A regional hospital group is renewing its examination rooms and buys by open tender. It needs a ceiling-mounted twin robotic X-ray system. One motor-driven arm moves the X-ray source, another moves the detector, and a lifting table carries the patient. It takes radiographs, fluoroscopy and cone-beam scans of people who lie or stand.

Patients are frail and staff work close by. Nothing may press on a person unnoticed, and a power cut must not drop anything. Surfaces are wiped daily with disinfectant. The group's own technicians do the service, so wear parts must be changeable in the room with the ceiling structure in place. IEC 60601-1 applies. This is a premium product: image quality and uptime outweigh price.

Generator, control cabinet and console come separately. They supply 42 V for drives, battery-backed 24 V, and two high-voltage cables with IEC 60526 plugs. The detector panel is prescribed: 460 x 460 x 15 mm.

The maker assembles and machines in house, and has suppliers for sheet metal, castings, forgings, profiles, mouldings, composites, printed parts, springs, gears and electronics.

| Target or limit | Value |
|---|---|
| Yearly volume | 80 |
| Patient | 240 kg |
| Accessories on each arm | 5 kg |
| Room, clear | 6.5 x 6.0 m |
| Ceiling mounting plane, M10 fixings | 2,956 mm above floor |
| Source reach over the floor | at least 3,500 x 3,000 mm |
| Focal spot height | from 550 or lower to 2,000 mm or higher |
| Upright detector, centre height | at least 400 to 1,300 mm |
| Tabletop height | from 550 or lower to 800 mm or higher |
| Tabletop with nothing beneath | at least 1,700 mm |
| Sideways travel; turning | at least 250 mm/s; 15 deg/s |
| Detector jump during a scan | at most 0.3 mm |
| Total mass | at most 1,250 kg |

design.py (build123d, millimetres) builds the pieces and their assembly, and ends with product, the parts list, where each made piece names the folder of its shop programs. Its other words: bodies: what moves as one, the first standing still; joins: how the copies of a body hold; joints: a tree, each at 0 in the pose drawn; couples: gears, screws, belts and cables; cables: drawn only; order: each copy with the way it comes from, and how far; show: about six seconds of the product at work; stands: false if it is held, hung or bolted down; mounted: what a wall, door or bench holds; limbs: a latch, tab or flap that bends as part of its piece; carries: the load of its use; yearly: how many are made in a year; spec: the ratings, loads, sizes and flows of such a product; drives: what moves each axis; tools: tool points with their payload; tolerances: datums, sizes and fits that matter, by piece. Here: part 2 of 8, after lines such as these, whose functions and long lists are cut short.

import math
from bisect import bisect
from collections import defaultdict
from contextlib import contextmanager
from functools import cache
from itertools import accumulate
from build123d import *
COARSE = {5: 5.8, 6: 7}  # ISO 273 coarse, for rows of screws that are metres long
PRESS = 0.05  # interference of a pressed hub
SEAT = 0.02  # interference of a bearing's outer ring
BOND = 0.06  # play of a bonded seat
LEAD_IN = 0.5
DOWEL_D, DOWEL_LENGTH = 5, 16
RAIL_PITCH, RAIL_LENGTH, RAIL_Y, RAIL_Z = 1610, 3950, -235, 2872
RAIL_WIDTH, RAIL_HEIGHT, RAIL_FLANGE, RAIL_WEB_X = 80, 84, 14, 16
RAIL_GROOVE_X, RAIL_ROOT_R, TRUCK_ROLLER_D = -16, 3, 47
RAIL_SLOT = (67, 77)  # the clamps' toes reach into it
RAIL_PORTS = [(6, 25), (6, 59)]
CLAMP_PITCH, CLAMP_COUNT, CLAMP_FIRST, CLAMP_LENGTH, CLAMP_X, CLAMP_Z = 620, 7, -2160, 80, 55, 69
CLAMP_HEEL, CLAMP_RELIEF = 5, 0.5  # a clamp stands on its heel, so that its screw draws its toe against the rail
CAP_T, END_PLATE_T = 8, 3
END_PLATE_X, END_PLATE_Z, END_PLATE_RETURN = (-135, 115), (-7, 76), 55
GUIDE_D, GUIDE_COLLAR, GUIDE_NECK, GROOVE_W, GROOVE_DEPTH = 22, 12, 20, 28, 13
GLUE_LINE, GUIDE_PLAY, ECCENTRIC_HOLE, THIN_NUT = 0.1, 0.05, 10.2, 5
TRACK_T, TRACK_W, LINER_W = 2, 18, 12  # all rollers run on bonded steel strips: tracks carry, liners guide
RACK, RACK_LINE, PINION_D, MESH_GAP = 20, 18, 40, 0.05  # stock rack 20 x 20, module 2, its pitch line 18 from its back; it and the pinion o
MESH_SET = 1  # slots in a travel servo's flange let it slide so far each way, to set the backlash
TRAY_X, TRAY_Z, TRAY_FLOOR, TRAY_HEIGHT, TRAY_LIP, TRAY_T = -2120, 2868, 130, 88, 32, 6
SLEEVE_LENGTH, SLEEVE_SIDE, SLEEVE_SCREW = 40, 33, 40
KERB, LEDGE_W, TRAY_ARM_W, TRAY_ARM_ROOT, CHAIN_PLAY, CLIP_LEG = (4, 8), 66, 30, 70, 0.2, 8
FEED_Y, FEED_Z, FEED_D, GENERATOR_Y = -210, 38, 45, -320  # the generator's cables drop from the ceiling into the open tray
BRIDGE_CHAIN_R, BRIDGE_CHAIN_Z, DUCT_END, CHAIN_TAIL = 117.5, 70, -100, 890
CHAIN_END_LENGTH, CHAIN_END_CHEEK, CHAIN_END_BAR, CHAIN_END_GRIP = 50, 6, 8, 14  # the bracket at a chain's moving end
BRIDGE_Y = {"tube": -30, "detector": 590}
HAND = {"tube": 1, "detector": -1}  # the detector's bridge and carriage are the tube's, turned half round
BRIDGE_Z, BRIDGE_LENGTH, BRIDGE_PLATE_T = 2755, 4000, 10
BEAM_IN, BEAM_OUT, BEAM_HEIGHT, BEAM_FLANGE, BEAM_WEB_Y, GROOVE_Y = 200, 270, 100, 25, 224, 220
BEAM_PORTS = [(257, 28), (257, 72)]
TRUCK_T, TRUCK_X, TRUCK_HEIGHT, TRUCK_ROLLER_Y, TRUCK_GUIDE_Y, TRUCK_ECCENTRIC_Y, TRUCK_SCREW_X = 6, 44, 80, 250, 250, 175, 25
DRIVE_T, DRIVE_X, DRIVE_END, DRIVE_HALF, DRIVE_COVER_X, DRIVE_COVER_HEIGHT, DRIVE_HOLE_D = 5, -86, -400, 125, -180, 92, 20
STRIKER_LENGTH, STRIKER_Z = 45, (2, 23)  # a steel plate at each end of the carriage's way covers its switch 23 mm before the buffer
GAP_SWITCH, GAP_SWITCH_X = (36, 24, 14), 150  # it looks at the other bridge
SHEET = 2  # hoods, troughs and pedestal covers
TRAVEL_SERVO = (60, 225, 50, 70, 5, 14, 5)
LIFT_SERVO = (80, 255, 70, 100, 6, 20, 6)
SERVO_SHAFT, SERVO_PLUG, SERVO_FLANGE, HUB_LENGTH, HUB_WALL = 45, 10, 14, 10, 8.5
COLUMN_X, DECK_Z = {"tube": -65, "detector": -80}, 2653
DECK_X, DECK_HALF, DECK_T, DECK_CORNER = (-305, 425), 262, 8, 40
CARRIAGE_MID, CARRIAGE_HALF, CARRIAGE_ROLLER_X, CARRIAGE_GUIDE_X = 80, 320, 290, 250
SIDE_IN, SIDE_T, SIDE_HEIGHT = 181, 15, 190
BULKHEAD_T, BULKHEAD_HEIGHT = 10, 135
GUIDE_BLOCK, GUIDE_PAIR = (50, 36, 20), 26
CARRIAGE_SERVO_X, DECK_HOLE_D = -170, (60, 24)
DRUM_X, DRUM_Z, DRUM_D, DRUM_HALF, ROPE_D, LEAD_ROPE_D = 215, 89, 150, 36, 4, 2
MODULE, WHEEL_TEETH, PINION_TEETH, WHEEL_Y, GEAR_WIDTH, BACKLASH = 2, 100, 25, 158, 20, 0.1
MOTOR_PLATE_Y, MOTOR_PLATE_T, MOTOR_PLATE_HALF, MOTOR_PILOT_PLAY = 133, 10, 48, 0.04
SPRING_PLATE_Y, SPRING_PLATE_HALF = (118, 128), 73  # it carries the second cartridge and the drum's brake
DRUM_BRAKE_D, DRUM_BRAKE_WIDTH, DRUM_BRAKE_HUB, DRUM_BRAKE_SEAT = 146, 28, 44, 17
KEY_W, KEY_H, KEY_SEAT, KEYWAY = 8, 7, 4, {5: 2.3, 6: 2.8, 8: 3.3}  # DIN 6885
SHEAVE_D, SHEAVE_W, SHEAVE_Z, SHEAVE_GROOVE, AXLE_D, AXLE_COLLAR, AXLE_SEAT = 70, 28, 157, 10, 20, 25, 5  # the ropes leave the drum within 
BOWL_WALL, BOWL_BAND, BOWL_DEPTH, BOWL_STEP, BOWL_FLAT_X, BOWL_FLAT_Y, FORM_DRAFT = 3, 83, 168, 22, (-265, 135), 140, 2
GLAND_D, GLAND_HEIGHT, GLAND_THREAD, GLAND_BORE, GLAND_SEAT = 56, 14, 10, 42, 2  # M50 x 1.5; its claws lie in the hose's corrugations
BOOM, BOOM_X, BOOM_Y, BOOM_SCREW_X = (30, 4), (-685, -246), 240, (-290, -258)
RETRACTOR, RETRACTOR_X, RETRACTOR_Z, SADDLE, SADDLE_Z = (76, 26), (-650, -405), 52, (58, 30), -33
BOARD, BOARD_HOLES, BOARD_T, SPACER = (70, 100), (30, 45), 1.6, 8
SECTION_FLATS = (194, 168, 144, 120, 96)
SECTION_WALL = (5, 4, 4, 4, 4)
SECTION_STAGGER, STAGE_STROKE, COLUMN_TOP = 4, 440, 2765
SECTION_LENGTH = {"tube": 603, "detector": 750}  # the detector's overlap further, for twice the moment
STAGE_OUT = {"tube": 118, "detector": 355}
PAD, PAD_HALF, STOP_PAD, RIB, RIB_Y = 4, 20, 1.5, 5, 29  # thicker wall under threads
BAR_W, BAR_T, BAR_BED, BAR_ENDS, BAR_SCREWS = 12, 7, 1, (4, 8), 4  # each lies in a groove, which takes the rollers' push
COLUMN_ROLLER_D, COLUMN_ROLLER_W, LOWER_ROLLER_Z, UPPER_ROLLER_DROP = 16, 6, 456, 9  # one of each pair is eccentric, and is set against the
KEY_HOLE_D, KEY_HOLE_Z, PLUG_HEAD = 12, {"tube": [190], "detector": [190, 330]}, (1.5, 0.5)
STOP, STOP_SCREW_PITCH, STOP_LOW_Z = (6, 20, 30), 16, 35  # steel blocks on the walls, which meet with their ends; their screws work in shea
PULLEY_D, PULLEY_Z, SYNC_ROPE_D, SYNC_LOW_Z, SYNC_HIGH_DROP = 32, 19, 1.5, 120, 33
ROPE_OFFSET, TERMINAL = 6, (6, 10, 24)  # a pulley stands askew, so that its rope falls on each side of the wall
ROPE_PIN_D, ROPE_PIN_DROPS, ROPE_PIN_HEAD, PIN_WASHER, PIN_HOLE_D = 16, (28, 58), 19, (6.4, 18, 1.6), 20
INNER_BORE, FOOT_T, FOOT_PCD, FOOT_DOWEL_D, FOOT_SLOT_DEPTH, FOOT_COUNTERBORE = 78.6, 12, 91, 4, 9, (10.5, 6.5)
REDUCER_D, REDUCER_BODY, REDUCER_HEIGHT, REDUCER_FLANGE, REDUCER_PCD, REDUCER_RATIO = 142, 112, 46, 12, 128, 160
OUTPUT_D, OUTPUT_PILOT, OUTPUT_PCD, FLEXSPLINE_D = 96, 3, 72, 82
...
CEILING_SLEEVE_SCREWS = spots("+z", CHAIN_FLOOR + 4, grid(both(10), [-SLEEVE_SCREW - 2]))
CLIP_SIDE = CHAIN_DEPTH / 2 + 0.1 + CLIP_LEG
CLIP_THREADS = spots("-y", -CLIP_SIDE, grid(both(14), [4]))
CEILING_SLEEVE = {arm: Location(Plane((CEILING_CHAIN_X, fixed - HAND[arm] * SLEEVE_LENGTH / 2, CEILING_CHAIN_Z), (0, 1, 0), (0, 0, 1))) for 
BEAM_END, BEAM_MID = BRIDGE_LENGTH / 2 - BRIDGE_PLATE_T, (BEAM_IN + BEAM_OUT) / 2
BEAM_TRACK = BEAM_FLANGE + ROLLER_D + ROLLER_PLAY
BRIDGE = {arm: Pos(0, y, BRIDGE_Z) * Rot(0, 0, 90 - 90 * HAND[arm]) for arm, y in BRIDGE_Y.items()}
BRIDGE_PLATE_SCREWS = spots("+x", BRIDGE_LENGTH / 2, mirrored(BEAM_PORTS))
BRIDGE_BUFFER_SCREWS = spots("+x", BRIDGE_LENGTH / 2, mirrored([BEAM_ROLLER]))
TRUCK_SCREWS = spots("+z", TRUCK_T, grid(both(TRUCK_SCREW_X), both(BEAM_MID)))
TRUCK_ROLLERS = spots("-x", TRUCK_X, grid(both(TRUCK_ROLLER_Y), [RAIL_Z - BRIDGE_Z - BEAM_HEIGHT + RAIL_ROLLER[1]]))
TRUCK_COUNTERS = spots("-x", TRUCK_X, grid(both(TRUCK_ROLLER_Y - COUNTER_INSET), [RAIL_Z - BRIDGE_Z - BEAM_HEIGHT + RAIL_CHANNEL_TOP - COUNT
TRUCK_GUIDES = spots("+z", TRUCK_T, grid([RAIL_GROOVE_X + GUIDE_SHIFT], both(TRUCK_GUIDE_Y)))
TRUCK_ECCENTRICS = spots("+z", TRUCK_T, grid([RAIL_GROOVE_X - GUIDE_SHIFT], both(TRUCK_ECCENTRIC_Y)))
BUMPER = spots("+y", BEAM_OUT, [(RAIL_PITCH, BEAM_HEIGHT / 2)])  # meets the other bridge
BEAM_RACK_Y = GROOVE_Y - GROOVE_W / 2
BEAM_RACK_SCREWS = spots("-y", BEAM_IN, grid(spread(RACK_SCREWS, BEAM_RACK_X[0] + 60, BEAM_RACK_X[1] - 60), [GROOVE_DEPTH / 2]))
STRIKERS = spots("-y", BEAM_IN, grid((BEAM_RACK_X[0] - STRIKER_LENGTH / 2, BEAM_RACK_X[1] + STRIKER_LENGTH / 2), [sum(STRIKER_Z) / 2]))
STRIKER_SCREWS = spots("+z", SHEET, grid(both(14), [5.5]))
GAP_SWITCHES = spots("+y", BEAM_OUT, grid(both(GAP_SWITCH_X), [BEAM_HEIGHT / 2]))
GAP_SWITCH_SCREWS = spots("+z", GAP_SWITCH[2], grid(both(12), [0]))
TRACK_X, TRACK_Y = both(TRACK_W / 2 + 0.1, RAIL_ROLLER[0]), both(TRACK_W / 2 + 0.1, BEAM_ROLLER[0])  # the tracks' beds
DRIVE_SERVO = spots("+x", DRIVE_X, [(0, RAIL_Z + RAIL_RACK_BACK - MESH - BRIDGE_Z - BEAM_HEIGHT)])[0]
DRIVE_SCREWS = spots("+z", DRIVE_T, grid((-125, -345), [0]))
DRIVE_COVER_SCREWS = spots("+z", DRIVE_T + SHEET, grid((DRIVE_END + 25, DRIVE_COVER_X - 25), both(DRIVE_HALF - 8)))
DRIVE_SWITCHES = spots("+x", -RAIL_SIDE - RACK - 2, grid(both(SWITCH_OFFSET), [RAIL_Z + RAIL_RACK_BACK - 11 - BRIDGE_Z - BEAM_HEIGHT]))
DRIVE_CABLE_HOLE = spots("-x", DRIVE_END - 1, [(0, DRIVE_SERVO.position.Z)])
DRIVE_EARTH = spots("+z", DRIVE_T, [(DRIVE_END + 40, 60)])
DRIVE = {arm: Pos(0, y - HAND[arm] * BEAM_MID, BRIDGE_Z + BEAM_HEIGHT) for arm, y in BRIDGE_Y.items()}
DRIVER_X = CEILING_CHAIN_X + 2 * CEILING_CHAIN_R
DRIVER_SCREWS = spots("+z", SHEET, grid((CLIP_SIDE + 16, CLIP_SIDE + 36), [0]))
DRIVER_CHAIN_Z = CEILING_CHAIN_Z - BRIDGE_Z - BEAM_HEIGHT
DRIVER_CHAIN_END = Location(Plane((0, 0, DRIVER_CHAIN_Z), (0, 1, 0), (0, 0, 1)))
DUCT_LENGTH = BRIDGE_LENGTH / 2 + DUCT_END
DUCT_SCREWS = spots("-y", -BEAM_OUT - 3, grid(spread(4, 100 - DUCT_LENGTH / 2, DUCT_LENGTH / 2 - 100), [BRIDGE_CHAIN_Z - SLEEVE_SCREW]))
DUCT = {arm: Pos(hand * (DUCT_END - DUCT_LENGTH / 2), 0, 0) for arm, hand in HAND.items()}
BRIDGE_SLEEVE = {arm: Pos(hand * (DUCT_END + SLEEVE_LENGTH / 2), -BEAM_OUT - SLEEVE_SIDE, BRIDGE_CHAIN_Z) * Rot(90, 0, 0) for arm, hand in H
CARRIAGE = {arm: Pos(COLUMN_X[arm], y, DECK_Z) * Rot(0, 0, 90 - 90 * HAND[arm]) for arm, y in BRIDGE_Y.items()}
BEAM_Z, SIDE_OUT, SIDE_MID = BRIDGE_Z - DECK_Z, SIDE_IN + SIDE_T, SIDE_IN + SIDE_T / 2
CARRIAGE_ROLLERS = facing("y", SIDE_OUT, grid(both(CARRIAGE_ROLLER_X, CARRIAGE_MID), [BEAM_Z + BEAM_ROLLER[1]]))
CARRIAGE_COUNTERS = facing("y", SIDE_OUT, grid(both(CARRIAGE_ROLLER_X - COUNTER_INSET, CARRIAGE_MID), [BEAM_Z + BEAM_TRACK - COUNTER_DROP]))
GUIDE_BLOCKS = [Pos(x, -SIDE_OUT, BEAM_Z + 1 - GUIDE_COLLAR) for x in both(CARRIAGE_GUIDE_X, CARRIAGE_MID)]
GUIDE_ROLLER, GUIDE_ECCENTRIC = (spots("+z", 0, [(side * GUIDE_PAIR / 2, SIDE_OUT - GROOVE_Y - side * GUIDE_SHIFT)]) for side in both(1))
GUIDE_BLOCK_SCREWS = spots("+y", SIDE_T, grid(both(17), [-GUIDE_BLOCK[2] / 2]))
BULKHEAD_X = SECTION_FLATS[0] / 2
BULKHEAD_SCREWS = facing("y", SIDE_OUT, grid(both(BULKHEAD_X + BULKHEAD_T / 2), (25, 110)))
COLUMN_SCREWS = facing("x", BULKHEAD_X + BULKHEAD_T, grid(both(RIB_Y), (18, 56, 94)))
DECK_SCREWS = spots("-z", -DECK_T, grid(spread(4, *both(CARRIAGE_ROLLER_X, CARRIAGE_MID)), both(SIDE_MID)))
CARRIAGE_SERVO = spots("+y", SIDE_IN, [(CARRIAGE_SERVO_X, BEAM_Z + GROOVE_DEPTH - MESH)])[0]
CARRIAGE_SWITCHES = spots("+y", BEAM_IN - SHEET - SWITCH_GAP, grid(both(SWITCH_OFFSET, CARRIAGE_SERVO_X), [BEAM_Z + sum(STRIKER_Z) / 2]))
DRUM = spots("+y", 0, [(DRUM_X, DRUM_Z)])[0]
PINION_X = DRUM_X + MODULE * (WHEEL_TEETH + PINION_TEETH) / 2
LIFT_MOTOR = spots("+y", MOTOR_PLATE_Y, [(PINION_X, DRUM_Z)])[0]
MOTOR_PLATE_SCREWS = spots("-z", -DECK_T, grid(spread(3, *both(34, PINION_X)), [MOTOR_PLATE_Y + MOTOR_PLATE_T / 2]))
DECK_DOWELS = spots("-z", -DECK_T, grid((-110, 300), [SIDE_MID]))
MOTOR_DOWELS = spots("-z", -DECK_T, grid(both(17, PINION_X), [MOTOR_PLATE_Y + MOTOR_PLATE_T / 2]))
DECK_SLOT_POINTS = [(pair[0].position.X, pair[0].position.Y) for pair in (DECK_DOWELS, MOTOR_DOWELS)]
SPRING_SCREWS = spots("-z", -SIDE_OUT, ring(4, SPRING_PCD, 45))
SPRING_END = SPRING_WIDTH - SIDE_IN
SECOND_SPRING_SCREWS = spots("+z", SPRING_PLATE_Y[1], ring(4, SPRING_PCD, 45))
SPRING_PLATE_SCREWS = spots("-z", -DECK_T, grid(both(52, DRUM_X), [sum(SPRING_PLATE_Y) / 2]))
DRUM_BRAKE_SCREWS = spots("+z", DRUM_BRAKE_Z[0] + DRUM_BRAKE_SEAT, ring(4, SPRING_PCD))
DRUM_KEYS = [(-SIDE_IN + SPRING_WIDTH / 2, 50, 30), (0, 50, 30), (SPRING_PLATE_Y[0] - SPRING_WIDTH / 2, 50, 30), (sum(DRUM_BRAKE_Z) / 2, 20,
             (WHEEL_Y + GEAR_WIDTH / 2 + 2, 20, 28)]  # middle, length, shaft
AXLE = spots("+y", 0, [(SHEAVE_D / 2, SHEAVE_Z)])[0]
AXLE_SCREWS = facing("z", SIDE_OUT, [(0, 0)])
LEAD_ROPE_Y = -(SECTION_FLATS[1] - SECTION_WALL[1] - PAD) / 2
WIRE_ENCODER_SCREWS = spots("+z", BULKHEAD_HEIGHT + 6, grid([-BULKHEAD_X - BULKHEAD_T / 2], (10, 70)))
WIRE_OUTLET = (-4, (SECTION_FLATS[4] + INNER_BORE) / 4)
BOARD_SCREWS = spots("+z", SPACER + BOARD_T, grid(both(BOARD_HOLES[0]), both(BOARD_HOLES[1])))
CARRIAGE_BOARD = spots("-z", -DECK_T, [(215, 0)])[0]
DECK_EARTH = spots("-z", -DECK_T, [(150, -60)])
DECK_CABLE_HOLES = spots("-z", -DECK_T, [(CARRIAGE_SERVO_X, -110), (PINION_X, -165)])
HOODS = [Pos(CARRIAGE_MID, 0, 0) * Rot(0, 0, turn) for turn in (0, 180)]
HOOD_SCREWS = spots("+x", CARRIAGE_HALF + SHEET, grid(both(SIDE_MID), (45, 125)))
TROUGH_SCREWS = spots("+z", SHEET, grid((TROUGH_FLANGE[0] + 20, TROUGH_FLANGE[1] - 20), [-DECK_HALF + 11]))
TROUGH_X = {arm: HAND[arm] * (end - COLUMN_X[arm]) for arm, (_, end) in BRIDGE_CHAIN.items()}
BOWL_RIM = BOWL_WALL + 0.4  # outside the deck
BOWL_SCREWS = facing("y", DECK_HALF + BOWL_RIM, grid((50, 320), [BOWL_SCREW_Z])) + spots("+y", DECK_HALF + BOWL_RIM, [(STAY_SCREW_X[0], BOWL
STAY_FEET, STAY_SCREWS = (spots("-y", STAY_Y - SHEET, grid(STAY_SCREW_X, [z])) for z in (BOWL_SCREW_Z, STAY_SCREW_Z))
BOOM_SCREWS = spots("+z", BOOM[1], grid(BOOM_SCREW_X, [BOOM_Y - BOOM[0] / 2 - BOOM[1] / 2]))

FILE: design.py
RETRACTORS = [Pos(x, BOOM_Y, 0) for x in RETRACTOR_X]
RETRACTOR_SCREWS = spots("-y", -BOOM[1], grid(both(15), [BOOM[0] - 11]))

ROLLER_FACES = {1: (270, 45, 135), 2: (90, 225, 315), 3: (270, 45, 135), 4: (90, 225, 315)}  # each stage runs on three faces, in turn
STOP_POINTS = grid([0], both(STOP_SCREW_PITCH / 2))
STOP_Z = (STOP_LOW_Z, STOP_LOW_Z + STAGE_STROKE + 2 * STOP[2])
ROPE_PINS = {arm: spots("+x", 0, [(y, length - drop) for y, drop in zip(both(SHEAVE_GROOVE), ROPE_PIN_DROPS)]) for arm, length in SECTION_LENGTH.items()}

ROPE_PIN_END = spots("-z", -SECTION_FLATS[4] / 2, [(0, 0)])[0]
WIRE_END = {arm: spots("+z", length, [WIRE_OUTLET]) for arm, length in SECTION_LENGTH.items()}
FOOT_POINTS, FOOT_DOWEL_POINTS = ring(8, FOOT_PCD, 22.5), ring(2, (SECTION_FLATS[4] + INNER_BORE) / 2)
FOOT_SCREWS = spots("-z", FOOT_COUNTERBORE[1] - FOOT_T, FOOT_POINTS)
LEAD_ROPE_END = {arm: spots("+z", length, [(0, LEAD_ROPE_Y)]) for arm, length in SECTION_LENGTH.items()}
BAR_SCREW_Z = {arm: spread(BAR_SCREWS, 30, length - 30) for arm, length in SECTION_LENGTH.items()}
PULLEY_SKEW = math.degrees(math.asin(2 * ROPE_OFFSET / PULLEY_D))
ROPE_SIDE = PULLEY_D / 2 * math.cos(math.radians(PULLEY_SKEW))
PULLEY_SCREWS = spots("-x", -SECTION_WALL[1] / 2, grid([5], (-6, -16)))
TERMINAL_SCREW = spots("+z", TERMINAL[0], [(0, 0)])


def column_rollers(arm, k):
    return around(ROLLER_FACES[k], SECTION_FLATS[k] / 2, grid(both((BAR_W + COLUMN_ROLLER_D) / 2), (LOWER_ROLLER_Z, SECTION_LENGTH[arm] - UPPER_ROLLER_DROP)))


def bar_screws(arm, k):
    return around(ROLLER_FACES[k + 1], SECTION_FLATS[k] / 2, grid([0], BAR_SCREW_Z[arm]))


def key_holes(arm, k):
    return around(ROLLER_FACES[k + 1], SECTION_FLATS[k] / 2, grid([(BAR_W + COLUMN_ROLLER_D) / 2], KEY_HOLE_Z[arm]))


def pin_holes(arm):
    """In the fourth section, in line with the rope pins when the column is right out."""
    return facing("x", SECTION_FLATS[3] / 2, [(y, z - SECTION_STAGGER - STAGE_STROKE) for _, y, z in (pin.position for pin in ROPE_PINS[arm])])


def stop_lug(k):
    return around([0], SECTION_FLATS[k] / 2, [(0, STOP_Z[1] - STOP[2] + SECTION_STAGGER)])


def stop_blocks(k):
    """On the inside of the wall, looking outward: the lower one, and the upper."""
    return around([0], SECTION_FLATS[k] / 2 - SECTION_WALL[k] - STOP_PAD - STOP[0], grid([0], STOP_Z))


def stop_screws(blocks, wall=0):
    return [at * screw for at in blocks for screw in spots("+z", STOP[0] + wall, STOP_POINTS)]


def pulley_place(arm, k):
    return Pos((SECTION_WALL[k] - SECTION_FLATS[k]) / 2, 0, SECTION_LENGTH[arm])


def rope_terminal(k):
    """Inside the wall, where the rope of the next section starts."""
    return around([180], SECTION_FLATS[k] / 2 - SECTION_WALL[k] - TERMINAL[0], [(ROPE_SIDE, SYNC_LOW_Z)])[0]


def rope_tensioner(arm, k):
    """Outside the wall, where the rope of the section before ends."""
    return around([180], SECTION_FLATS[k] / 2, [(-ROPE_SIDE, SECTION_LENGTH[arm] - SYNC_HIGH_DROP)])[0]


def section_place(arm, k):
    return CARRIAGE[arm] * Pos(0, 0, COLUMN_TOP - DECK_Z - SECTION_LENGTH[arm] - k * (SECTION_STAGGER + STAGE_OUT[arm]))


def servo_screws(servo, depth=0):
    """They go in from the motor's side, so that it comes off with its pinion while the rest stays."""
    return spots("-z", depth - SERVO_FLANGE, ring(4, servo[3], 45))


def key_top(servo):
    return servo[5] / 2 + 0.4 * servo[6]


def hub_screw(servo):
    """Over the key, on a pinion whose teeth begin at z = 0."""
    return spots("+x", key_top(servo) + 6, [(0, -HUB_LENGTH / 2)])


OUTPUT_POINTS = ring(6, OUTPUT_PCD)
HOST_POINTS = ring(4, REDUCER_PCD, 15) + ring(4, REDUCER_PCD, 75)
HOST_SCREWS = spots("-z", REDUCER_HEIGHT - REDUCER_FLANGE, HOST_POINTS)  # through reducer and motor flange, so that the whole drive comes off as one
REDUCER_SCREWS = spots("-z", REDUCER_HEIGHT - REDUCER_FLANGE, ring(4, REDUCER_PCD, 45))
ENCODER_SCREW = around([30], (CABLE_TUBE_SEAT - 0.04) / 2 + 4, [(0, sum(ENCODER_Z[1]) / 2)])
SHIELD_SCREWS = around((30, 150, 270), MOTOR_CASE_D / 2 - SHIELD_SINK, [(0, (SHIELD_Z + MOTOR_CASE_END) / 2)])
BRAKE_END = MOTOR_CASE_END + BRAKE_HEIGHT
DRIVER_Z = BRAKE_END + SPACER
STACK_SCREWS = spots("+z", DRIVER_Z + BOARD_T, ring(3, STACK_PCD, 90))
MOTOR_LEAD, BRAKE_LEAD = (-29, 0), (0, -27)

ARM = {arm: Pos(COLUMN_X[arm], y, section_place(arm, 4).position.Z - FOOT_T - FLANGE_Z) for arm, y in BRIDGE_Y.items()}
TILT = {"tube": spots("+y", TILT_Y, [(0, TILT_Z)])[0],
        "detector": Location(Plane((CHEEK_X[0] + OUTPUT_PILOT, BARREL_Y, WRIST_Z), (0, -1, 0), (-1, 0, 0)))}
SWIVEL_SCREWS = spots("-z", TUBE_ARM_BOTTOM, OUTPUT_POINTS)
TOWER_BACK = TOWER_Y + TOWER_SIZE[1] / 2
BRACKET_T, BRACKET_HEIGHT = 5, 140
TOWER_FOOT_SCREWS = spots("+z", ARM_TOP + BRACKET_T, grid(both(22), [TOWER_BACK - 26]))
TOWER_SCREWS = spots("+y", TOWER_BACK, grid([0], (ARM_TOP + 24, ARM_TOP + 124)))
TOWER_BOARD = spots("-y", TOWER_BACK - COVER_WALL - BRACKET_T, [(0, ARM_TOP + 80)])[0]
TOWER_CABLE_HOLE = spots("+z", ARM_TOP, [(0, TOWER_Y - 14)])
TOWER_EARTH = spots("+z", ARM_TOP + BRACKET_T, [(0, TOWER_BACK - 26)])
TOWER_STOP, TOWER_RELEASE = spots("-x", -TOWER_SIZE[0] / 2, grid((TOWER_STOP_AT[0], TOWER_RELEASE_Y), [ARM_TOP + TOWER_STOP_AT[1]]))
TOWER_TOP, TOWER_CAP_HOLE = {arm: Pos(0, 0, ARM_TOP + height) for arm, height in TOWER_HEIGHT.items()}, spots("+z", 0, [(0, TOWER_Y)])
TOWER_HOSE = {"tube": TOWER_TOP["tube"] * spots("+x", TOWER_SIZE[0] / 2, [(TOWER_Y, -50)])[0], "detector": TOWER_TOP["detector"] * TOWER_CAP_HOLE[0]}
BELLY_SCREWS = spots("-z", TUBE_ARM_BOTTOM - BELLY_T, [*grid(both(68), both(44)), (0, TUBE_ARM_Y[0] + 13)])
ARM_MAT_LEAD = spots("-z", TUBE_ARM_BOTTOM - BELLY_T, [(-8.5, TOWER_Y - 20)])  # straight below the tower's cable hole
ARM_HOOD_SCREWS = facing("x", ARM_HOOD_R, [(-207, 105)])
TILT_CABLE_HOLE = spots("+z", ARM_TOP, [(0, -132)])
TUBE_PLATE_Y = (TILT_Y + OUTPUT_PILOT - TUBE_PLATE[1], TILT_Y + OUTPUT_PILOT)
TUBE_PLATE_SCREWS = [TILT["tube"] * at for at in spots("-z", OUTPUT_PILOT - TUBE_PLATE[1], OUTPUT_POINTS)]
TUBE_SCREWS = spots("+y", TUBE_PLATE_Y[1], grid(both(TUBE_RING_X), both(45, TILT_Z)))
TUBE_AXIS = spots("+x", 0, [(FOCUS_Y, TILT_Z)])[0]
TUBE_COVER_SCREWS = facing("x", TUBE_COVER_X, grid([FOCUS_Y], both(30, TILT_Z)))
TUBE_HOSES = [Pos(side * TUBE_HOSE_X, FOCUS_Y, TILT_Z + TUBE_COVER_HALF - lean(TUBE_HOSE_X, MOULD_DRAFT)) * Rot(0, side * MOULD_DRAFT, 0) for side in both(1)]
TUBE_VENTS = [Pos(side * FAN_X, TUBE_COVER_Y[1] - lean(FAN_X, MOULD_DRAFT), TILT_Z) * Rot(0, 0, -side * MOULD_DRAFT) * Rot(-90, 0, 0) for side in both(1)]
FAN_SCREWS = spots("+z", 0, grid(both(FAN[2] / 2), both(FAN[2] / 2)))
ELBOW_R, ELBOW_ANGLE, ELBOW_D = 45, 75, 62
ELBOW_END = Pos(0, ELBOW_R, 0) * Rot(-ELBOW_ANGLE, 0, 0) * Pos(0, -ELBOW_R, 0)
ELBOW_MOUTH = ELBOW_END * Pos(0, 0, GLAND_THREAD + 2)
HORNS = spots("+z", HORN_Z[1], grid(both(TUBE_HOSE_X), [HORN_Y]))  # the cathode's and the anode's
HV_PLUGS = [HORNS[0], HORNS[1] * Rot(0, 0, 90)]
HV_OUTLET = Pos(0, 0, HV_PLUG_HEIGHT - 18) * Rot(-70, 0, 0) * Pos(0, 0, 20)
COLLIMATOR_SCREWS = facing("x", 48, [(FOCUS_Y, COLLIMATOR_Z[1] + 12)])
COLLIMATOR_KNOBS, COLLIMATOR_KEY = spots("-y", COLLIMATOR_Y[0], grid(both(KNOB_X), [KNOB_Z])), spots("-y", COLLIMATOR_Y[0], [(0, KNOB_Z)])
COLLIMATOR_LAMPS = spots("-y", COLLIMATOR_Y[0], grid(both(KNOB_X), [KNOB_Z + 30]))
COLLIMATOR_DIMPLES = facing("x", COLLIMATOR_HALF, [(COLLIMATOR_Y[0] + 30, COLLIMATOR_Z[1] - 18)])
COLLIMATOR_FOIL_JOINT = COLLIMATOR_Y[1] - COLLIMATOR_CORNER
STRIP_INLETS = spots("+y", COLLIMATOR_Y[1], grid(both(COLLIMATOR_HALF - 24), [COLLIMATOR_Z[0] + 18]))
ACCESSORY_SCREWS = spots("-z", -6, grid([0], both(90)))
ACCESSORY_RAILS = [Pos(side * (COLLIMATOR_HALF - 12), sum(COLLIMATOR_Y) / 2, COLLIMATOR_Z[0]) * Rot(0, 0, 90 - 90 * side) for side in (-1, 1)]
HANDLE_SCREWS = spots("-y", HANDLE_Y - HANDLE_D / 2, grid(both(25), [HANDLE_Z[1]]))
SENSOR_SCREWS = spots("-y", HANDLE_Y + HANDLE_D / 2, grid(both(10), [HANDLE_Z[1]]))
SENSOR_T = TUBE_PAD_Y - HANDLE_Y - HANDLE_D / 2
RAIL_STRIP = spots("-z", -17, [(7, 0)])[0]
CONSOLE_SCREWS = spots("-y", TUBE_PAD_Y - COVER_WALL, grid(both(30), (140, 195)))
SCREEN_Z = sum(CONSOLE_Z) / 2
CONSOLE_RIM, CONSOLE_FOIL_LEAD = frame_of(both(CONSOLE_HALF), CONSOLE_Z, CONSOLE_CORNER), spots("+x", CONSOLE_HALF, [(CONSOLE_FOIL_LEAD_Y, SCREEN_CABLE[1])])

WRIST_AXIS = spots("+y", 0, [(0, WRIST_Z)])[0]
SEAM_SCREWS = [WRIST_AXIS * at for at in around(range(30, 360, 60), WRIST_R - 2, [(0, SEAM_Y + SPIGOT_LENGTH / 2)])]
HATCH_BORE, HATCH_POINTS = HATCH_D - 2 * CAST_WALL, ring(3, HATCH_PCD, 90)
HATCH_SCREWS = spots("-z", HATCH_Z - BELLY_T, HATCH_POINTS)
GRIP_SCREWS = spots("+x", GRIP_X + 24, GRIP_FEET)
CHEEK_FLOOR = CHEEK_X[0] + 16
CHEEK_SCREWS = [TILT["detector"] * at for at in spots("-z", CHEEK_X[0] + OUTPUT_PILOT - CHEEK_FLOOR, OUTPUT_POINTS)]
CHEEK_CAP = spots("+x", CHEEK_X[1], [(BARREL_Y, WRIST_Z)])[0]
CHEEK_CAP_SCREWS = spots("+z", 3, ring(3, 165, 60))
BARREL_CAP_SCREWS = spots("+z", 3, ring(3, 170, 60))
BRACKET_SCREWS = spots("-y", BRACKET_TOP - BRACKET_PLATE, grid((170, 305), both(30, 55)))
BRACKET_CABLE = (235, 86)
MAT_LEADS = {name: spots("-z", z, [(x, sum(y) / 2)]) for name, (x, _, y, z) in BELLY_MATS.items()}
HATCH_LEAD = spots("-z", HATCH_Z - BELLY_T, [(0, 0)])
CHEEK_LEAD = spots("-z", WRIST_Z - WRIST_R, [(CHEEK_X[1] - 20, BARREL_Y)])
BARREL_LEAD = spots("-y", -WRIST_R, [(0, BRACKET_CABLE[1] + 4.5)])
DETECTOR_PLACE = Pos(0, DETECTOR_Y, WRIST_Z + BRACKET_TOP)
DETECTOR_HALF = (DETECTOR[0] / 2, DETECTOR[1] / 2)
DETECTOR_TOP = DETECTOR[2] - FACE_T - FOIL_T
SHELL_SCREWS = facing("x", DETECTOR_HALF[0], grid([-90], (DETECTOR_PLATE_T / 2 + 0.5, DETECTOR_TOP - DETECTOR_PLATE_T / 2 - 0.5)))
RUNNER_X = (222, 243)
RUNNER_SCREWS = spots("-z", 0, grid([RUNNER_X[0] + 6], (-190, 0, 190)))
PANEL_SCREW = spots("+x", RUNNER_X[1], [(0, sum(PANEL_Z) / 2)])
CHAMBER_SCREW = spots("+x", RUNNER_X[1], [(0, sum(CHAMBER_Z) / 2)])
LATCH_Z = GRID_Z[1] - LATCH_T
LATCH_SCREWS = spots("+z", GRID_Z[1], grid(both(12), [sum(LATCH_ROOT) / 2]))
GRID_SWITCH_PLACE = spots("-z", DETECTOR_TOP - DETECTOR_PLATE_T, [(GRID_SWITCH_X, PANEL / 2 + 1 + GRID_SWITCH[1] / 2)])[0]
GRID_SWITCH_SCREWS = spots("+z", GRID_SWITCH[2], grid(both(9), [0]))
GRIP_SWITCHES = facing("x", DETECTOR_HALF[0], grid([-GRIP_SWITCH_Y], [SWITCH_Z]))
GRIP_BUTTONS = facing("x", DETECTOR_HALF[0], grid([-GRIP_BUTTON_Y], [SWITCH_Z]))
KEY_PADS = spots("-y", -DETECTOR_HALF[1], grid(both(KEY_PAD_X), [SWITCH_Z]))
DETECTOR_BOARD = Pos(0, 0, DETECTOR_PLATE_T)
DETECTOR_EARTH = spots("+z", DETECTOR_PLATE_T, [(60, 70)])
DETECTOR_STRIPS = spots("-z", 0, grid(both(DETECTOR_HALF[0] - 14), [STRIP[1] / 2 + 20 - DETECTOR_HALF[1]]))
STRIP_LEADS = [at * Pos(0, 8 - STRIP[1] / 2, 0) for at in DETECTOR_STRIPS]
DETECTOR_FOIL_LEAD = spots("-y", -DETECTOR_HALF[1], [(0, DETECTOR_FOIL_LEAD_Z)])
GUARD_UNIT_PLACE = {"tube": TUBE_VENTS[1] * spots("-z", -COVER_WALL, [(0, GUARD_UNIT_DROP)])[0], "detector": Pos(GUARD_UNIT_X, 0, DETECTOR_PLATE_T) * Rot(0, 0, -90)}
GUARD_PEGS, GUARD_SCREW = spots("-z", 0, grid(both(GUARD_PEG_X), [0])), spots("-z", 0, [(0, 0)])
GUARD_SOCKETS = spread(7, *both(3 * GUARD_SOCKET_PITCH))  # five foils, supply and bus, contact
HALF_TURNS = [Rot(0, 0, 0), Rot(0, 0, 180)]

TABLE = Pos(TABLE_X, 0, 0)
ANCHORS = spots("+z", BASE_T, grid((-295, -40, 295), both(105)))
RAIL_BED_Y = MAST_T / 2 - GUIDE_BED
UPRIGHT_Y = RAIL_BED_Y + GUIDE_HEIGHT - GUIDE_BED
UPRIGHTS = [Pos(0, 0, BASE_T), Pos(0, 0, HEAD_Z) * Rot(180, 0, 0)]  # standing on the base, hanging from the head plate
BLOCKS = spots("-y", -RAIL_BED_Y, grid(both(MAST_RAIL_X), (MAST_Z[0] + TABLE_STROKE / 2 + BLOCK[1] / 2 - BASE_T, MAST_Z[1] - BLOCK[1] / 2 - BASE_T)))
BLOCK_POINTS = grid(both(BLOCK_SCREWS / 2), both(BLOCK_SCREWS / 2))
UPRIGHT_SCREWS = [at * screw for at in BLOCKS for screw in spots("+z", GUIDE_HEIGHT + UPRIGHT_T - GUIDE_BED, BLOCK_POINTS)]
MAST_RAILS = facing("y", RAIL_BED_Y, grid(both(MAST_RAIL_X), [sum(MAST_Z) / 2]))
PROFILE_SCREWS = spots("+z", 11, grid([0], spread(7, *both(3 * PROFILE_PITCH))))
CHAIN_ROLLERS = facing("x", MAST_HALF, [(0, CHAIN_ROLLER_Z)])
CHAIN_STUD_Z = (40, UPRIGHT_HEIGHT - 20)  # on the standing and on the hanging upright
MAST_CLAMP_HOLES = grid(both(158), both(165, sum(MAST_Z) / 2))  # they hold it down while it is milled
ACTUATOR_SCREWS = spots("+z", BASE_T + 12, grid((-52, 122), both(24)))
ACTUATOR_ROD_SCREW = spots("+z", MAST_Z[1], [(0, 0)])
COVER_ARM_X = MAST_EAR[0] - COVER_ARM[0] / 2
BAR_FIXINGS = {name: spots("+z", height, grid(both(7.5), [0])) for name, height in (("Mast stop", MAST_STOP_T), ("Cover arm", COVER_ARM[2]))}
MAST_TOPS = {name: [Pos(x, 0, z) for x in both(reach)] for name, reach, z in (("Mast stop", MAST_RAIL_X, MAST_Z[1]), ("Cover arm", COVER_ARM_X, MAST_EAR[2]))}
PEDESTAL_POINTS = {name: grid(both(COVER_ARM_X), [-half + PEDESTAL_FLANGE - 12]) for name, (_, half, _, _) in PEDESTAL.items()}
TABLE_BOARD = Pos(130, -103, BASE_T) * Rot(0, 0, 90)
TABLE_INLET = spots("+z", BASE_T, [(35, -103)])
TABLE_EARTH = spots("+z", BASE_T, [(205, -103)])
KICK_BARS = [turn * Pos(KICK_LENGTH * (k - 1.5), 0, 0) for turn in HALF_TURNS for k in range(4)]
KICK_BACK, KICK_TOP = -BASE_HALF[1] - 3.5, BASE_T + 2.6
KICK_SCREW = spots("+z", KICK_TOP, [(0, 10 - BASE_HALF[1])])
KICK_SWITCHES = spots("-y", -PEDESTAL["lower"][1], grid(both(sum(KICK_SWITCH_X) / 2), [KICK_SWITCH_Z]))  # the left two bars lower the table, the right two raise it
KICK_LEADS = spots("-y", -PEDESTAL["lower"][1], grid(both(KICK_SWITCH_X[0] + 35), [KICK_SWITCH_Z]))
KICK_CORNER_SCREWS = spots("+z", BASE_T + 4, grid([BASE_HALF[0] - 11], (-150, -30)))
PLINTH_PILLARS = spots("+z", BASE_T, grid(both(BASE_HALF[0] - 11), both(90)))
TOP_UNDER = HEAD_Z + HEAD_T
INSERT_Y = TOP_HALF - SPAR_W - INSERT_W / 2
TOP_SCREWS = spots("-z", HEAD_Z, grid((-290, 10, 310), both(INSERT_Y)))
HULL_PILLARS = spots("-z", HEAD_Z, grid(both(250), both(205)))
END_PILLARS = spots("-z", HEAD_Z, grid([370], both(120)))
HULL_PILLAR = HEAD_Z - HULL_Z[0] - BOWL_WALL
HULL_LEAN = math.degrees(math.atan2(HULL_HALF[2] - HULL_HALF[1], HULL_Z[2] - HULL_Z[1]))
STOP_PLACES = [Pos(STOP_BUTTON[0], 0, 0) * turn * Pos(0, -HULL_HALF[1], HULL_Z[1]) * Rot(HULL_LEAN, 0, 0) * spots("-y", 0, [(0, STOP_BUTTON[1] - HULL_Z[1])])[0]
               for turn in HALF_TURNS]
CRADLE_Z = LID_Z + LID_T + CRADLE_R


# ---------------------------------------------------------------- ceiling

def track_bed(span, level):
    return [(span[1], level), (span[1], level - TRACK_T), (span[0], level - TRACK_T), (span[0], level)]


def roof_bed(span, level):
    return [(span[0], level), (span[0], level + TRACK_T), (span[1], level + TRACK_T), (span[1], level)]


RAIL_GROOVE = both(GROOVE_W / 2, RAIL_GROOVE_X)

RAIL_SECTION = [
    (-RAIL_SIDE, 0, 1), (RAIL_GROOVE[0], 0, 1), (RAIL_GROOVE[0], GROOVE_DEPTH, 1), (RAIL_GROOVE[1], GROOVE_DEPTH, 1), (RAIL_GROOVE[1], 0, 1), (RAIL_SIDE, 0, 1),
    (RAIL_SIDE, RAIL_FLANGE, 0.5), *track_bed(TRACK_X, RAIL_FLANGE), (RAIL_WEB_X, RAIL_FLANGE, RAIL_ROOT_R),
    (RAIL_WEB_X, RAIL_CHANNEL_TOP, RAIL_ROOT_R), *roof_bed(TRACK_X, RAIL_CHANNEL_TOP), (RAIL_SIDE, RAIL_CHANNEL_TOP, 1),
    *mirrored([(RAIL_SIDE, RAIL_SLOT[0], 1), (29, RAIL_SLOT[0], 1), (29, RAIL_SLOT[1], 1), (RAIL_SIDE, RAIL_SLOT[1], 1), (RAIL_SIDE, RAIL_HEIGHT, 1)])]
RAIL_VOID = [(-32, 19, 2), (-0.5, 19, 1), (-0.5, 31.5, 5), (10, 31.5, 2), (10, 52.5, 2), (-0.5, 52.5, 5), (-0.5, 68, 5), (23, 68, 2), (23, 78, 2), (-23, 78, 2), (-23, 61, 3), (-32, 61, 2)]


def rail(with_rack):
    with BuildPart() as part:
        prism("y", both(RAIL_END), outline(RAIL_SECTION, RAIL_VOID, *[circle(p, 5) for p in RAIL_PORTS]))
        holes(deeper(CAP_SCREWS, CAP_T), 6, 20)
        if with_rack:
            holes(deeper(RAIL_RACK_SCREWS, RACK - 6.5), 6, 9)
    return part.part


@cache
def make_outer_rail():
    return rail(False)


@cache
def make_middle_rail():
    return rail(True)


def steel_strip(axis, half_length, width, height):
    with BuildPart() as part:
        prism(axis, both(half_length), frame_of(both(width / 2), (0, height)))
    return part.part


@cache
def make_rail_track():
    return steel_strip("y", RAIL_END, TRACK_W, TRACK_T)


@cache
def make_rail_liner():
    return steel_strip("y", RAIL_END, TRACK_T, LINER_W)


@cache
def make_rail_clamp():
    with BuildPart() as part:
        prism("y", both(CLAMP_LENGTH / 2), [(31, CLAMP_Z, 1), (70, CLAMP_Z, 2), (70, RAIL_HEIGHT, 1), (70 - CLAMP_HEEL, RAIL_HEIGHT), (69 - CLAMP_HEEL, RAIL_HEIGHT - CLAMP_RELIEF),
                                            (RAIL_SIDE + 0.3, RAIL_HEIGHT - CLAMP_RELIEF, 1), (RAIL_SIDE + 0.3, RAIL_SLOT[1]), (31, RAIL_SLOT[1], 1)])
        sunk(CLAMP_SCREW, 10, RAIL_HEIGHT - CLAMP_Z)
    return part.part


@cache
def make_rail_cap():
    with BuildPart() as part:
        prism("y", (0, CAP_T), frame_of(both(RAIL_SIDE), (0, RAIL_HEIGHT - 1), 2))
        clear(spots("+y", CAP_T, [*RAIL_PORTS, RAIL_ROLLER]), 6, CAP_T)
    return part.part


@cache
def make_rail_end_plate():
    (left, right), (bottom, top) = END_PLATE_X, END_PLATE_Z
    with BuildPart() as part:
        prism("z", (3, top), strip([(left, -END_PLATE_T), (right, -END_PLATE_T), (right, END_PLATE_RETURN)], END_PLATE_T, END_PLATE_T))
        prism("x", (-20, right - 12), strip([(-END_PLATE_T, 3), (-END_PLATE_T, bottom), (28, bottom)], END_PLATE_T, END_PLATE_T))
        for window in (frame_of((-44, -16), (40, 62), 2), frame_of((-44, -16), (14, 21), 2)):
            prism("y", (-END_PLATE_T, 0), window, CUT)
        clear(spots("-y", -END_PLATE_T, mirrored(RAIL_PORTS)), 6, END_PLATE_T)
    return part.part


@cache
def make_cable_tray():
    lip, kerb = TRAY_HEIGHT - TRAY_T, TRAY_T + KERB[1]
    with BuildPart() as part:
        prism("y", both(RAIL_END), [(-TRAY_LIP, lip, 1), (0, lip, 1), (0, 0, 3), (TRAY_FLOOR, 0, 1), (TRAY_FLOOR, TRAY_T, 2), (TRAY_KERB, TRAY_T), (TRAY_KERB, kerb, 1), (TRAY_KERB - KERB[0], kerb, 1),
                                    (TRAY_KERB - KERB[0], TRAY_T, 1), (TRAY_T, TRAY_T, 1), (TRAY_T, TRAY_HEIGHT, 3), (-TRAY_LIP, TRAY_HEIGHT, 1)])
        clear(TRAY_SCREWS, 10, TRAY_T)
        holes([FEED], FEED_D, TRAY_T)
        holes(TRAY_EARTH, 5, TRAY_T)
        holes(deeper(FEED_SCREWS, 6), 5, TRAY_T)
        holes(seen_from(TRAY, [at * screw for at in CEILING_SLEEVE.values() for screw in deeper(CEILING_SLEEVE_SCREWS, 4)]), 5, TRAY_T)
        sunk([arm * at for arm in TRAY_ARMS for at in TRAY_ARM_SCREWS], 5, TRAY_T)
    return part.part


@cache
def make_tray_arm():
    with BuildPart() as part:
        block((TRAY_ARM_ROOT, LEDGE_X[1]), both(TRAY_ARM_W / 2), (-TRAY_T, 0))
        holes(deeper(TRAY_ARM_SCREWS + LEDGE_SCREWS, TRAY_T), 5, TRAY_T)
    return part.part


@cache
def make_tray_ledge():
    (near, far), kerb = LEDGE_X, TRAY_T + KERB[1]
    with BuildPart() as part:
        prism("y", both(RAIL_END), [(near, 0, 1), (far, 0, 1), (far, kerb, 1), (LEDGE_KERB, kerb, 1), (LEDGE_KERB, TRAY_T), (near, TRAY_T, 2)])
        sunk([arm * at for arm in TRAY_ARMS for at in LEDGE_SCREWS], 5, TRAY_T)
    return part.part


# ---------------------------------------------------------------- bridges

BEAM_SECTION = [
    (BEAM_IN, 0, 1), (BEAM_RACK_Y, 0, 1), (BEAM_RACK_Y, GROOVE_DEPTH), (BEAM_RACK_Y + GROOVE_W, GROOVE_DEPTH, 1), (BEAM_RACK_Y + GROOVE_W, 0, 1), (BEAM_OUT, 0, 2),
    (BEAM_OUT, BEAM_HEIGHT, 2), (BEAM_IN, BEAM_HEIGHT, 1), (BEAM_IN, 93, 1), (218, 93, 1), (218, 82, 1), (BEAM_IN, 82, 1), (BEAM_IN, BEAM_TRACK, 1),
    *roof_bed(TRACK_Y, BEAM_TRACK), (BEAM_WEB_Y, BEAM_TRACK, 1), (BEAM_WEB_Y, BEAM_FLANGE, 1), *track_bed(TRACK_Y, BEAM_FLANGE), (BEAM_IN, BEAM_FLANGE, 0.5)]
BEAM_VOID = [(240, 7, 2), (264, 7, 2), (264, 20, 2), (249, 20, 6), (249, 36, 6), (264, 36, 2), (264, 64, 2), (249, 64, 6), (249, 80, 6), (264, 80, 2), (264, 88, 2),
             (230, 88, 2), (230, 20, 2), (240, 20, 2)]


def beam(side, arm=None):
    """The rack beam (side 1), or an arm's guide beam, which carries its duct, chain and drive."""
    flip = lambda points: [(side * p[0], *p[1:]) for p in points]
    hands = [HAND[arm]] if arm else HAND.values()
    with BuildPart() as part:
        prism("x", both(BEAM_END), outline(flip(BEAM_SECTION), flip(BEAM_VOID), *[circle(p, 6.8) for p in flip(BEAM_PORTS)]))
        holes(facing("x", BEAM_END, flip(BEAM_PORTS)), 8, 20)
        holes(spots("+z", BEAM_HEIGHT, [(k * RAIL_PITCH + x, side * BEAM_MID) for k in (-1, 0, 1) for x in both(TRUCK_SCREW_X)]), 8, 13)
        holes(spots("+z", BEAM_HEIGHT, [(k * RAIL_PITCH + hand * (RAIL_GROOVE_X + GUIDE_SHIFT), side * TRUCK_GUIDE_Y) for k in (-1, 0, 1) for hand in hands]), 10, 13)
        if arm:
            holes(seen_from(BRIDGE[arm], [DRIVE[arm] * at for at in deeper(DRIVE_SCREWS, DRIVE_T)]), 8, 13)
            holes(seen_from(BRIDGE[arm], [DRIVE[arm] * Pos(DRIVER_X, 0, 0) * at for at in deeper(DRIVER_SCREWS, SHEET)]), 5, 13)
            holes([DUCT[arm] * at for at in deeper(DUCT_SCREWS, 3)], 5, 9)
            holes([BRIDGE_SLEEVE[arm] * at for at in deeper(SLEEVE_SCREWS, 4)], 5, 9)
        else:
            holes(BEAM_RACK_SCREWS, COARSE[5], BEAM_RACK_Y - BEAM_IN)
            holes(BUMPER, 6, 9)
            tapped([at * screw for at in STRIKERS for screw in deeper(STRIKER_SCREWS, SHEET)], 3, 8)
            holes([at * screw for at in GAP_SWITCHES for screw in deeper(GAP_SWITCH_SCREWS, GAP_SWITCH[2])], 4, 9)
    return part.part


@cache
def make_rack_beam():
    return beam(1)


@cache
def make_tube_guide_beam():
    return beam(-1, "tube")


@cache
def make_detector_guide_beam():
    return beam(-1, "detector")


@cache
def make_beam_track():
    return steel_strip("x", BEAM_END, TRACK_W, TRACK_T)


@cache
def make_beam_liner():
    return steel_strip("x", BEAM_END, TRACK_T, LINER_W)


@cache
def make_striker():
    with BuildPart() as part:
        block(both(STRIKER_LENGTH / 2), both((STRIKER_Z[1] - STRIKER_Z[0]) / 2), (0, SHEET), 2)
        sunk(STRIKER_SCREWS, 3, SHEET)
    return part.part


@cache
def make_bridge_end_plate():
    with BuildPart() as part:
        prism("x", (BEAM_END, BRIDGE_LENGTH / 2), frame_of(both(BEAM_OUT), (0, BEAM_HEIGHT), 4))
        sunk(BRIDGE_PLATE_SCREWS, 8, BRIDGE_PLATE_T)
        sunk(BRIDGE_BUFFER_SCREWS, 6, BRIDGE_PLATE_T)
    return part.part


@cache
def make_truck():
    with BuildPart() as part:
        prism("y", both(BEAM_OUT), strip([(-50, 0), (TRUCK_X + TRUCK_T, 0), (TRUCK_X + TRUCK_T, TRUCK_HEIGHT)], TRUCK_T, 8))
        clear(TRUCK_SCREWS, 8, TRUCK_T)
        holes(TRUCK_ROLLERS, 12.2, TRUCK_T)
        clear(TRUCK_GUIDES, 10, TRUCK_T)
        holes(TRUCK_ECCENTRICS + TRUCK_COUNTERS, ECCENTRIC_HOLE, TRUCK_T)
    return part.part


@cache
def make_drive_bracket():
    with BuildPart() as part:
        prism("y", both(70), strip([(DRIVE_END, 0), (DRIVE_X + DRIVE_T, 0), (DRIVE_X + DRIVE_T, 88)], DRIVE_T, DRIVE_T))
        block((DRIVE_END, DRIVE_COVER_X), both(DRIVE_HALF), (0, DRIVE_T), 5)
        clear(DRIVE_SCREWS, 8, DRIVE_T)
        holes(deeper(DRIVE_COVER_SCREWS, SHEET), 4, DRIVE_T)
        holes(deeper([DRIVE_SERVO], -DRIVE_T), TRAVEL_SERVO[2] + 2 * MESH_SET + 0.3, DRIVE_T)
        holes([DRIVE_SERVO * at for at in servo_screws(TRAVEL_SERVO, SERVO_FLANGE)], 5, DRIVE_T)
        holes(DRIVE_SWITCHES, 12, 30)
        holes(DRIVE_EARTH, 5, DRIVE_T)
    return part.part


@cache
def make_drive_cover():
    wall, top = DRIVE_HALF - 22, DRIVE_COVER_HEIGHT
    with BuildPart() as part:
        prism("x", (DRIVE_END + 5, DRIVE_COVER_X), strip([(-DRIVE_HALF, DRIVE_T), (-wall, DRIVE_T), (-wall, top), (wall, top), (wall, DRIVE_T), (DRIVE_HALF, DRIVE_T)], SHEET, SHEET))
        prism("y", both(wall - 5), strip([(DRIVE_END + 1, DRIVE_T + 2), (DRIVE_END + 1, top), (DRIVE_END + 10, top)], SHEET, SHEET))
        clear(DRIVE_COVER_SCREWS, 4, SHEET)
        holes(DRIVE_CABLE_HOLE, DRIVE_HOLE_D, SHEET)
        holes(facing("y", wall + SHEET, [*grid(spread(4, -280, -220), [top - 19]), (-208, top - 40)]), 6, SHEET)  # vents
        holes(facing("y", wall + SHEET, grid((DRIVE_END + 20, DRIVE_COVER_X - 12), [DRIVE_T + 18])), 11, SHEET)
    return part.part


@cache
def make_chain_driver():
    """It reaches up past the ledge to the chain's moving end."""
    with BuildPart() as part:
        prism("y", both(CHAIN_END_LENGTH / 2), strip([(CLIP_SIDE, DRIVER_CHAIN_Z + 14), (CLIP_SIDE, 0), (CLIP_SIDE + 46, 0)], SHEET, SHEET))
        clear(DRIVER_SCREWS, 5, SHEET)
        clear([DRIVER_CHAIN_END * at for at in deeper(CLIP_THREADS, -SHEET)], 5, SHEET)
    return part.part


@cache
def make_cable_duct():
    near, far, bottom = -BEAM_OUT, -BEAM_OUT - 2 * SLEEVE_SIDE, BRIDGE_CHAIN_Z - 30
    with BuildPart() as part:
        prism("x", both(DUCT_LENGTH / 2), [(near, bottom - 18, 1), (near, BEAM_HEIGHT, 1), (near - 3, BEAM_HEIGHT, 1), (near - 3, bottom + 3, 1), (far + 3, bottom + 3, 1),
                                           (far + 3, BEAM_HEIGHT - 1, 1), (far, BEAM_HEIGHT - 1, 1), (far, bottom, 3), (near - 3, bottom, 1), (near - 3, bottom - 18, 1)])
        holes(DUCT_SCREWS, COARSE[5], 3)
    return part.part


# ---------------------------------------------------------------- carriages

@cache
def make_deck():
    with BuildPart() as part:
        block(DECK_X, both(DECK_HALF), (-DECK_T, 0), DECK_CORNER)
        prism("z", (-DECK_T, 0), octagon(SECTION_FLATS[0] + 1, 6), CUT)
        block(both(62, DRUM_X), (WHEEL_Y - 4, WHEEL_Y + GEAR_WIDTH + 2), (-DECK_T, 0), 2, CUT)
        for at, diameter in zip(DECK_CABLE_HOLES, DECK_HOLE_D):
            holes([at], diameter, DECK_T)
        clear(DECK_SCREWS, 8, DECK_T)
        clear(MOTOR_PLATE_SCREWS + SPRING_PLATE_SCREWS, 6, DECK_T)
        extrude(dowel_slots(DECK_SLOT_POINTS, DOWEL_D), -DECK_T, mode=CUT)
        holes(DECK_DOWELS[1:] + MOTOR_DOWELS[1:], DOWEL_D, DECK_T)
        holes(DECK_EARTH, 5, DECK_T)
        holes(deeper(BOOM_SCREWS, BOOM[1]), 6, DECK_T)
        holes([CARRIAGE_BOARD * at for at in deeper(BOARD_SCREWS, SPACER + BOARD_T)], 3, DECK_T)
        holes(spots("+z", 0, [(TROUGH_X[arm] + hand * at.position.X, at.position.Y) for arm, hand in HAND.items() for at in TROUGH_SCREWS]), 6, DECK_T)
        tapped(deeper(BOWL_SCREWS + deeper(STAY_FEET, SHEET), BOWL_RIM), 4, 9)
    return part.part

def side_plate(side):
    """Side 1 carries the carriage's servo, side -1 the guide rollers and the spring cartridge."""
    here = lambda places: [at for at in places if at.position.Y * side > 0]
    inside = lambda points: spots("-y" if side > 0 else "+y", side * SIDE_IN, points)
    with BuildPart() as part:
        block(both(CARRIAGE_HALF, CARRIAGE_MID), (side * SIDE_IN, side * SIDE_OUT), (0, SIDE_HEIGHT))
        holes(inside([(DRUM_X, DRUM_Z)]), BEARING_6005[1] - SEAT, BEARING_6005[2])
        holes(inside([(DRUM_X, DRUM_Z)]), 40, SIDE_T)
        holes(inside([(SHEAVE_D / 2, SHEAVE_Z)]), AXLE_D, AXLE_SEAT)
        sunk(here([AXLE * at for at in AXLE_SCREWS]), 8, SIDE_T)
        holes(here(CARRIAGE_ROLLERS), 12, SIDE_T)
        holes(here(CARRIAGE_COUNTERS), ECCENTRIC_HOLE, SIDE_T)
        sunk(here(BULKHEAD_SCREWS), 6, SIDE_T)
        tapped(here(deeper(DECK_SCREWS, DECK_T)), 8, 15)
        tapped(here([hood * at for hood in HOODS for at in deeper(HOOD_SCREWS, SHEET)]), 4, 9)
        if side > 0:
            holes(deeper([CARRIAGE_SERVO], -SIDE_T), TRAVEL_SERVO[2] + 2 * MESH_SET + 0.3, SIDE_T)
            holes([CARRIAGE_SERVO * at for at in servo_screws(TRAVEL_SERVO, SERVO_FLANGE)], 5, SIDE_T)
            holes(CARRIAGE_SWITCHES, 12, 30)
            holes(deeper(DECK_DOWELS, DECK_T), DOWEL_D, DOWEL_LENGTH - DECK_T + 2)
        else:
            clear([at * screw for at in GUIDE_BLOCKS for screw in GUIDE_BLOCK_SCREWS], 6, SIDE_T)
            sunk([DRUM * at for at in SPRING_SCREWS], 6, SIDE_T)
    return part.part


@cache
def make_drive_side_plate():
    return side_plate(1)


@cache
def make_guide_side_plate():
    return side_plate(-1)


@cache
def make_guide_block():
    with BuildPart() as part:
        block(both(GUIDE_BLOCK[0] / 2), (-GUIDE_BLOCK[1], 0), (-GUIDE_BLOCK[2], 0))
        holes(GUIDE_ROLLER, 10, GUIDE_BLOCK[2])
        holes(GUIDE_ECCENTRIC, ECCENTRIC_HOLE, GUIDE_BLOCK[2])
        tapped(deeper(GUIDE_BLOCK_SCREWS, SIDE_T), 6, 13)
    return part.part


@cache
def make_bulkhead():
    right = lambda places: [at for at in places if at.position.X > 0]
    with BuildPart() as part:
        block((BULKHEAD_X, BULKHEAD_X + BULKHEAD_T), both(SIDE_IN), (0, BULKHEAD_HEIGHT))
        clear(right(COLUMN_SCREWS), 6, BULKHEAD_T)
        tapped(right(deeper(BULKHEAD_SCREWS, SIDE_T)), 6, 13)
        tapped([HALF_TURNS[1] * at for at in deeper(WIRE_ENCODER_SCREWS, 6)], 5, 12)
    return part.part


@cache
def make_motor_plate():
    with BuildPart() as part:
        block(both(MOTOR_PLATE_HALF, PINION_X), (MOTOR_PLATE_Y, MOTOR_PLATE_Y + MOTOR_PLATE_T), (0, DRUM_Z + MOTOR_PLATE_HALF))
        holes(deeper([LIFT_MOTOR], -MOTOR_PLATE_T), LIFT_SERVO[2] + MOTOR_PILOT_PLAY, MOTOR_PLATE_T)
        holes([LIFT_MOTOR * at for at in servo_screws(LIFT_SERVO, SERVO_FLANGE)], 6, MOTOR_PLATE_T)
        tapped(deeper(MOTOR_PLATE_SCREWS, DECK_T), 6, 15)
        holes(deeper(MOTOR_DOWELS, DECK_T), DOWEL_D, DOWEL_LENGTH - DECK_T + 2)
    return part.part


@cache
def make_spring_plate():
    thickness = SPRING_PLATE_Y[1] - SPRING_PLATE_Y[0]
    with BuildPart() as part:
        prism("y", SPRING_PLATE_Y, [(DRUM_X + x, *rest) for x, *rest in mirrored([(SPRING_PLATE_HALF, 0), (SPRING_PLATE_HALF, DRUM_Z + SPRING_PLATE_HALF, 40)])])
        holes([DRUM * Pos(0, 0, SPRING_PLATE_Y[1])], 40, thickness)
        sunk([DRUM * at for at in SECOND_SPRING_SCREWS], 6, thickness)
        holes([DRUM * at for at in deeper(DRUM_BRAKE_SCREWS, DRUM_BRAKE_SEAT)], 6, thickness)
        tapped(deeper(SPRING_PLATE_SCREWS, DECK_T), 6, 15)
    return part.part


def keyway(bore, width, z):
    """A hub's keyway on +x, to DIN 6885."""
    block((0, bore / 2 + KEYWAY[width]), both(width / 2), z, mode=CUT)


def stepped(steps, bore=0, edge=LEAD_IN):
    """The profile of a shaft from (diameter, end) steps after its start, with a lead-in on each diameter."""
    start, *steps = steps
    points = [(bore / 2, start)]
    for k, (diameter, end) in enumerate(steps):
        r, before, after = diameter / 2, steps[k - 1][0] if k else 0, steps[k + 1][0] if k + 1 < len(steps) else 0
        points += [(r - edge, start), (r, start + edge)] if diameter > before + 2.5 * edge else [(r, start)]
        points += [(r, end - edge), (r - edge, end)] if diameter > after + 2.5 * edge else [(r, end)]
        start = end
    return [*points, (bore / 2, start)]


def bored(steps, edge=LEAD_IN):
    """The inside of a profile, from (diameter, end) steps after its start, with a lead-in at both mouths."""
    start, *steps = steps
    points = [(0, start), (steps[0][0] / 2 + edge, start)]
    for k, (diameter, end) in enumerate(steps):
        points += [(diameter / 2, start + edge * (k == 0)), (diameter / 2, end - edge * (k == len(steps) - 1))]
        start = end
    return [*points, (steps[-1][0] / 2 + edge, start), (0, start)]


@cache
def make_drum_shaft():
    end, seat = SIDE_IN + BEARING_6005[2], BEARING_6005[0] + 0.01
    with BuildPart() as part:
        turned(stepped([-end, (seat, -SIDE_IN), (30 + PRESS, SPRING_END), (DRUM_D / 4 - LEAD_ROPE_D, -DRUM_HALF), (30 + PRESS, DRUM_HALF), (30 - BOND, WHEEL_Y), (28 + PRESS, SIDE_IN), (seat, end)]))
        for middle, length, shaft in DRUM_KEYS:
            prism("x", (shaft / 2 - KEY_SEAT, shaft), frame_of(both(KEY_W / 2), both(length / 2, middle), KEY_W / 2), CUT)
        holes(spots("+x", DRUM_D / 8, [(0, LEAD_ROPE_Y + 12)]), 4.2, DRUM_D / 4)  # the lead rope goes through, and is swaged behind
    return part.part
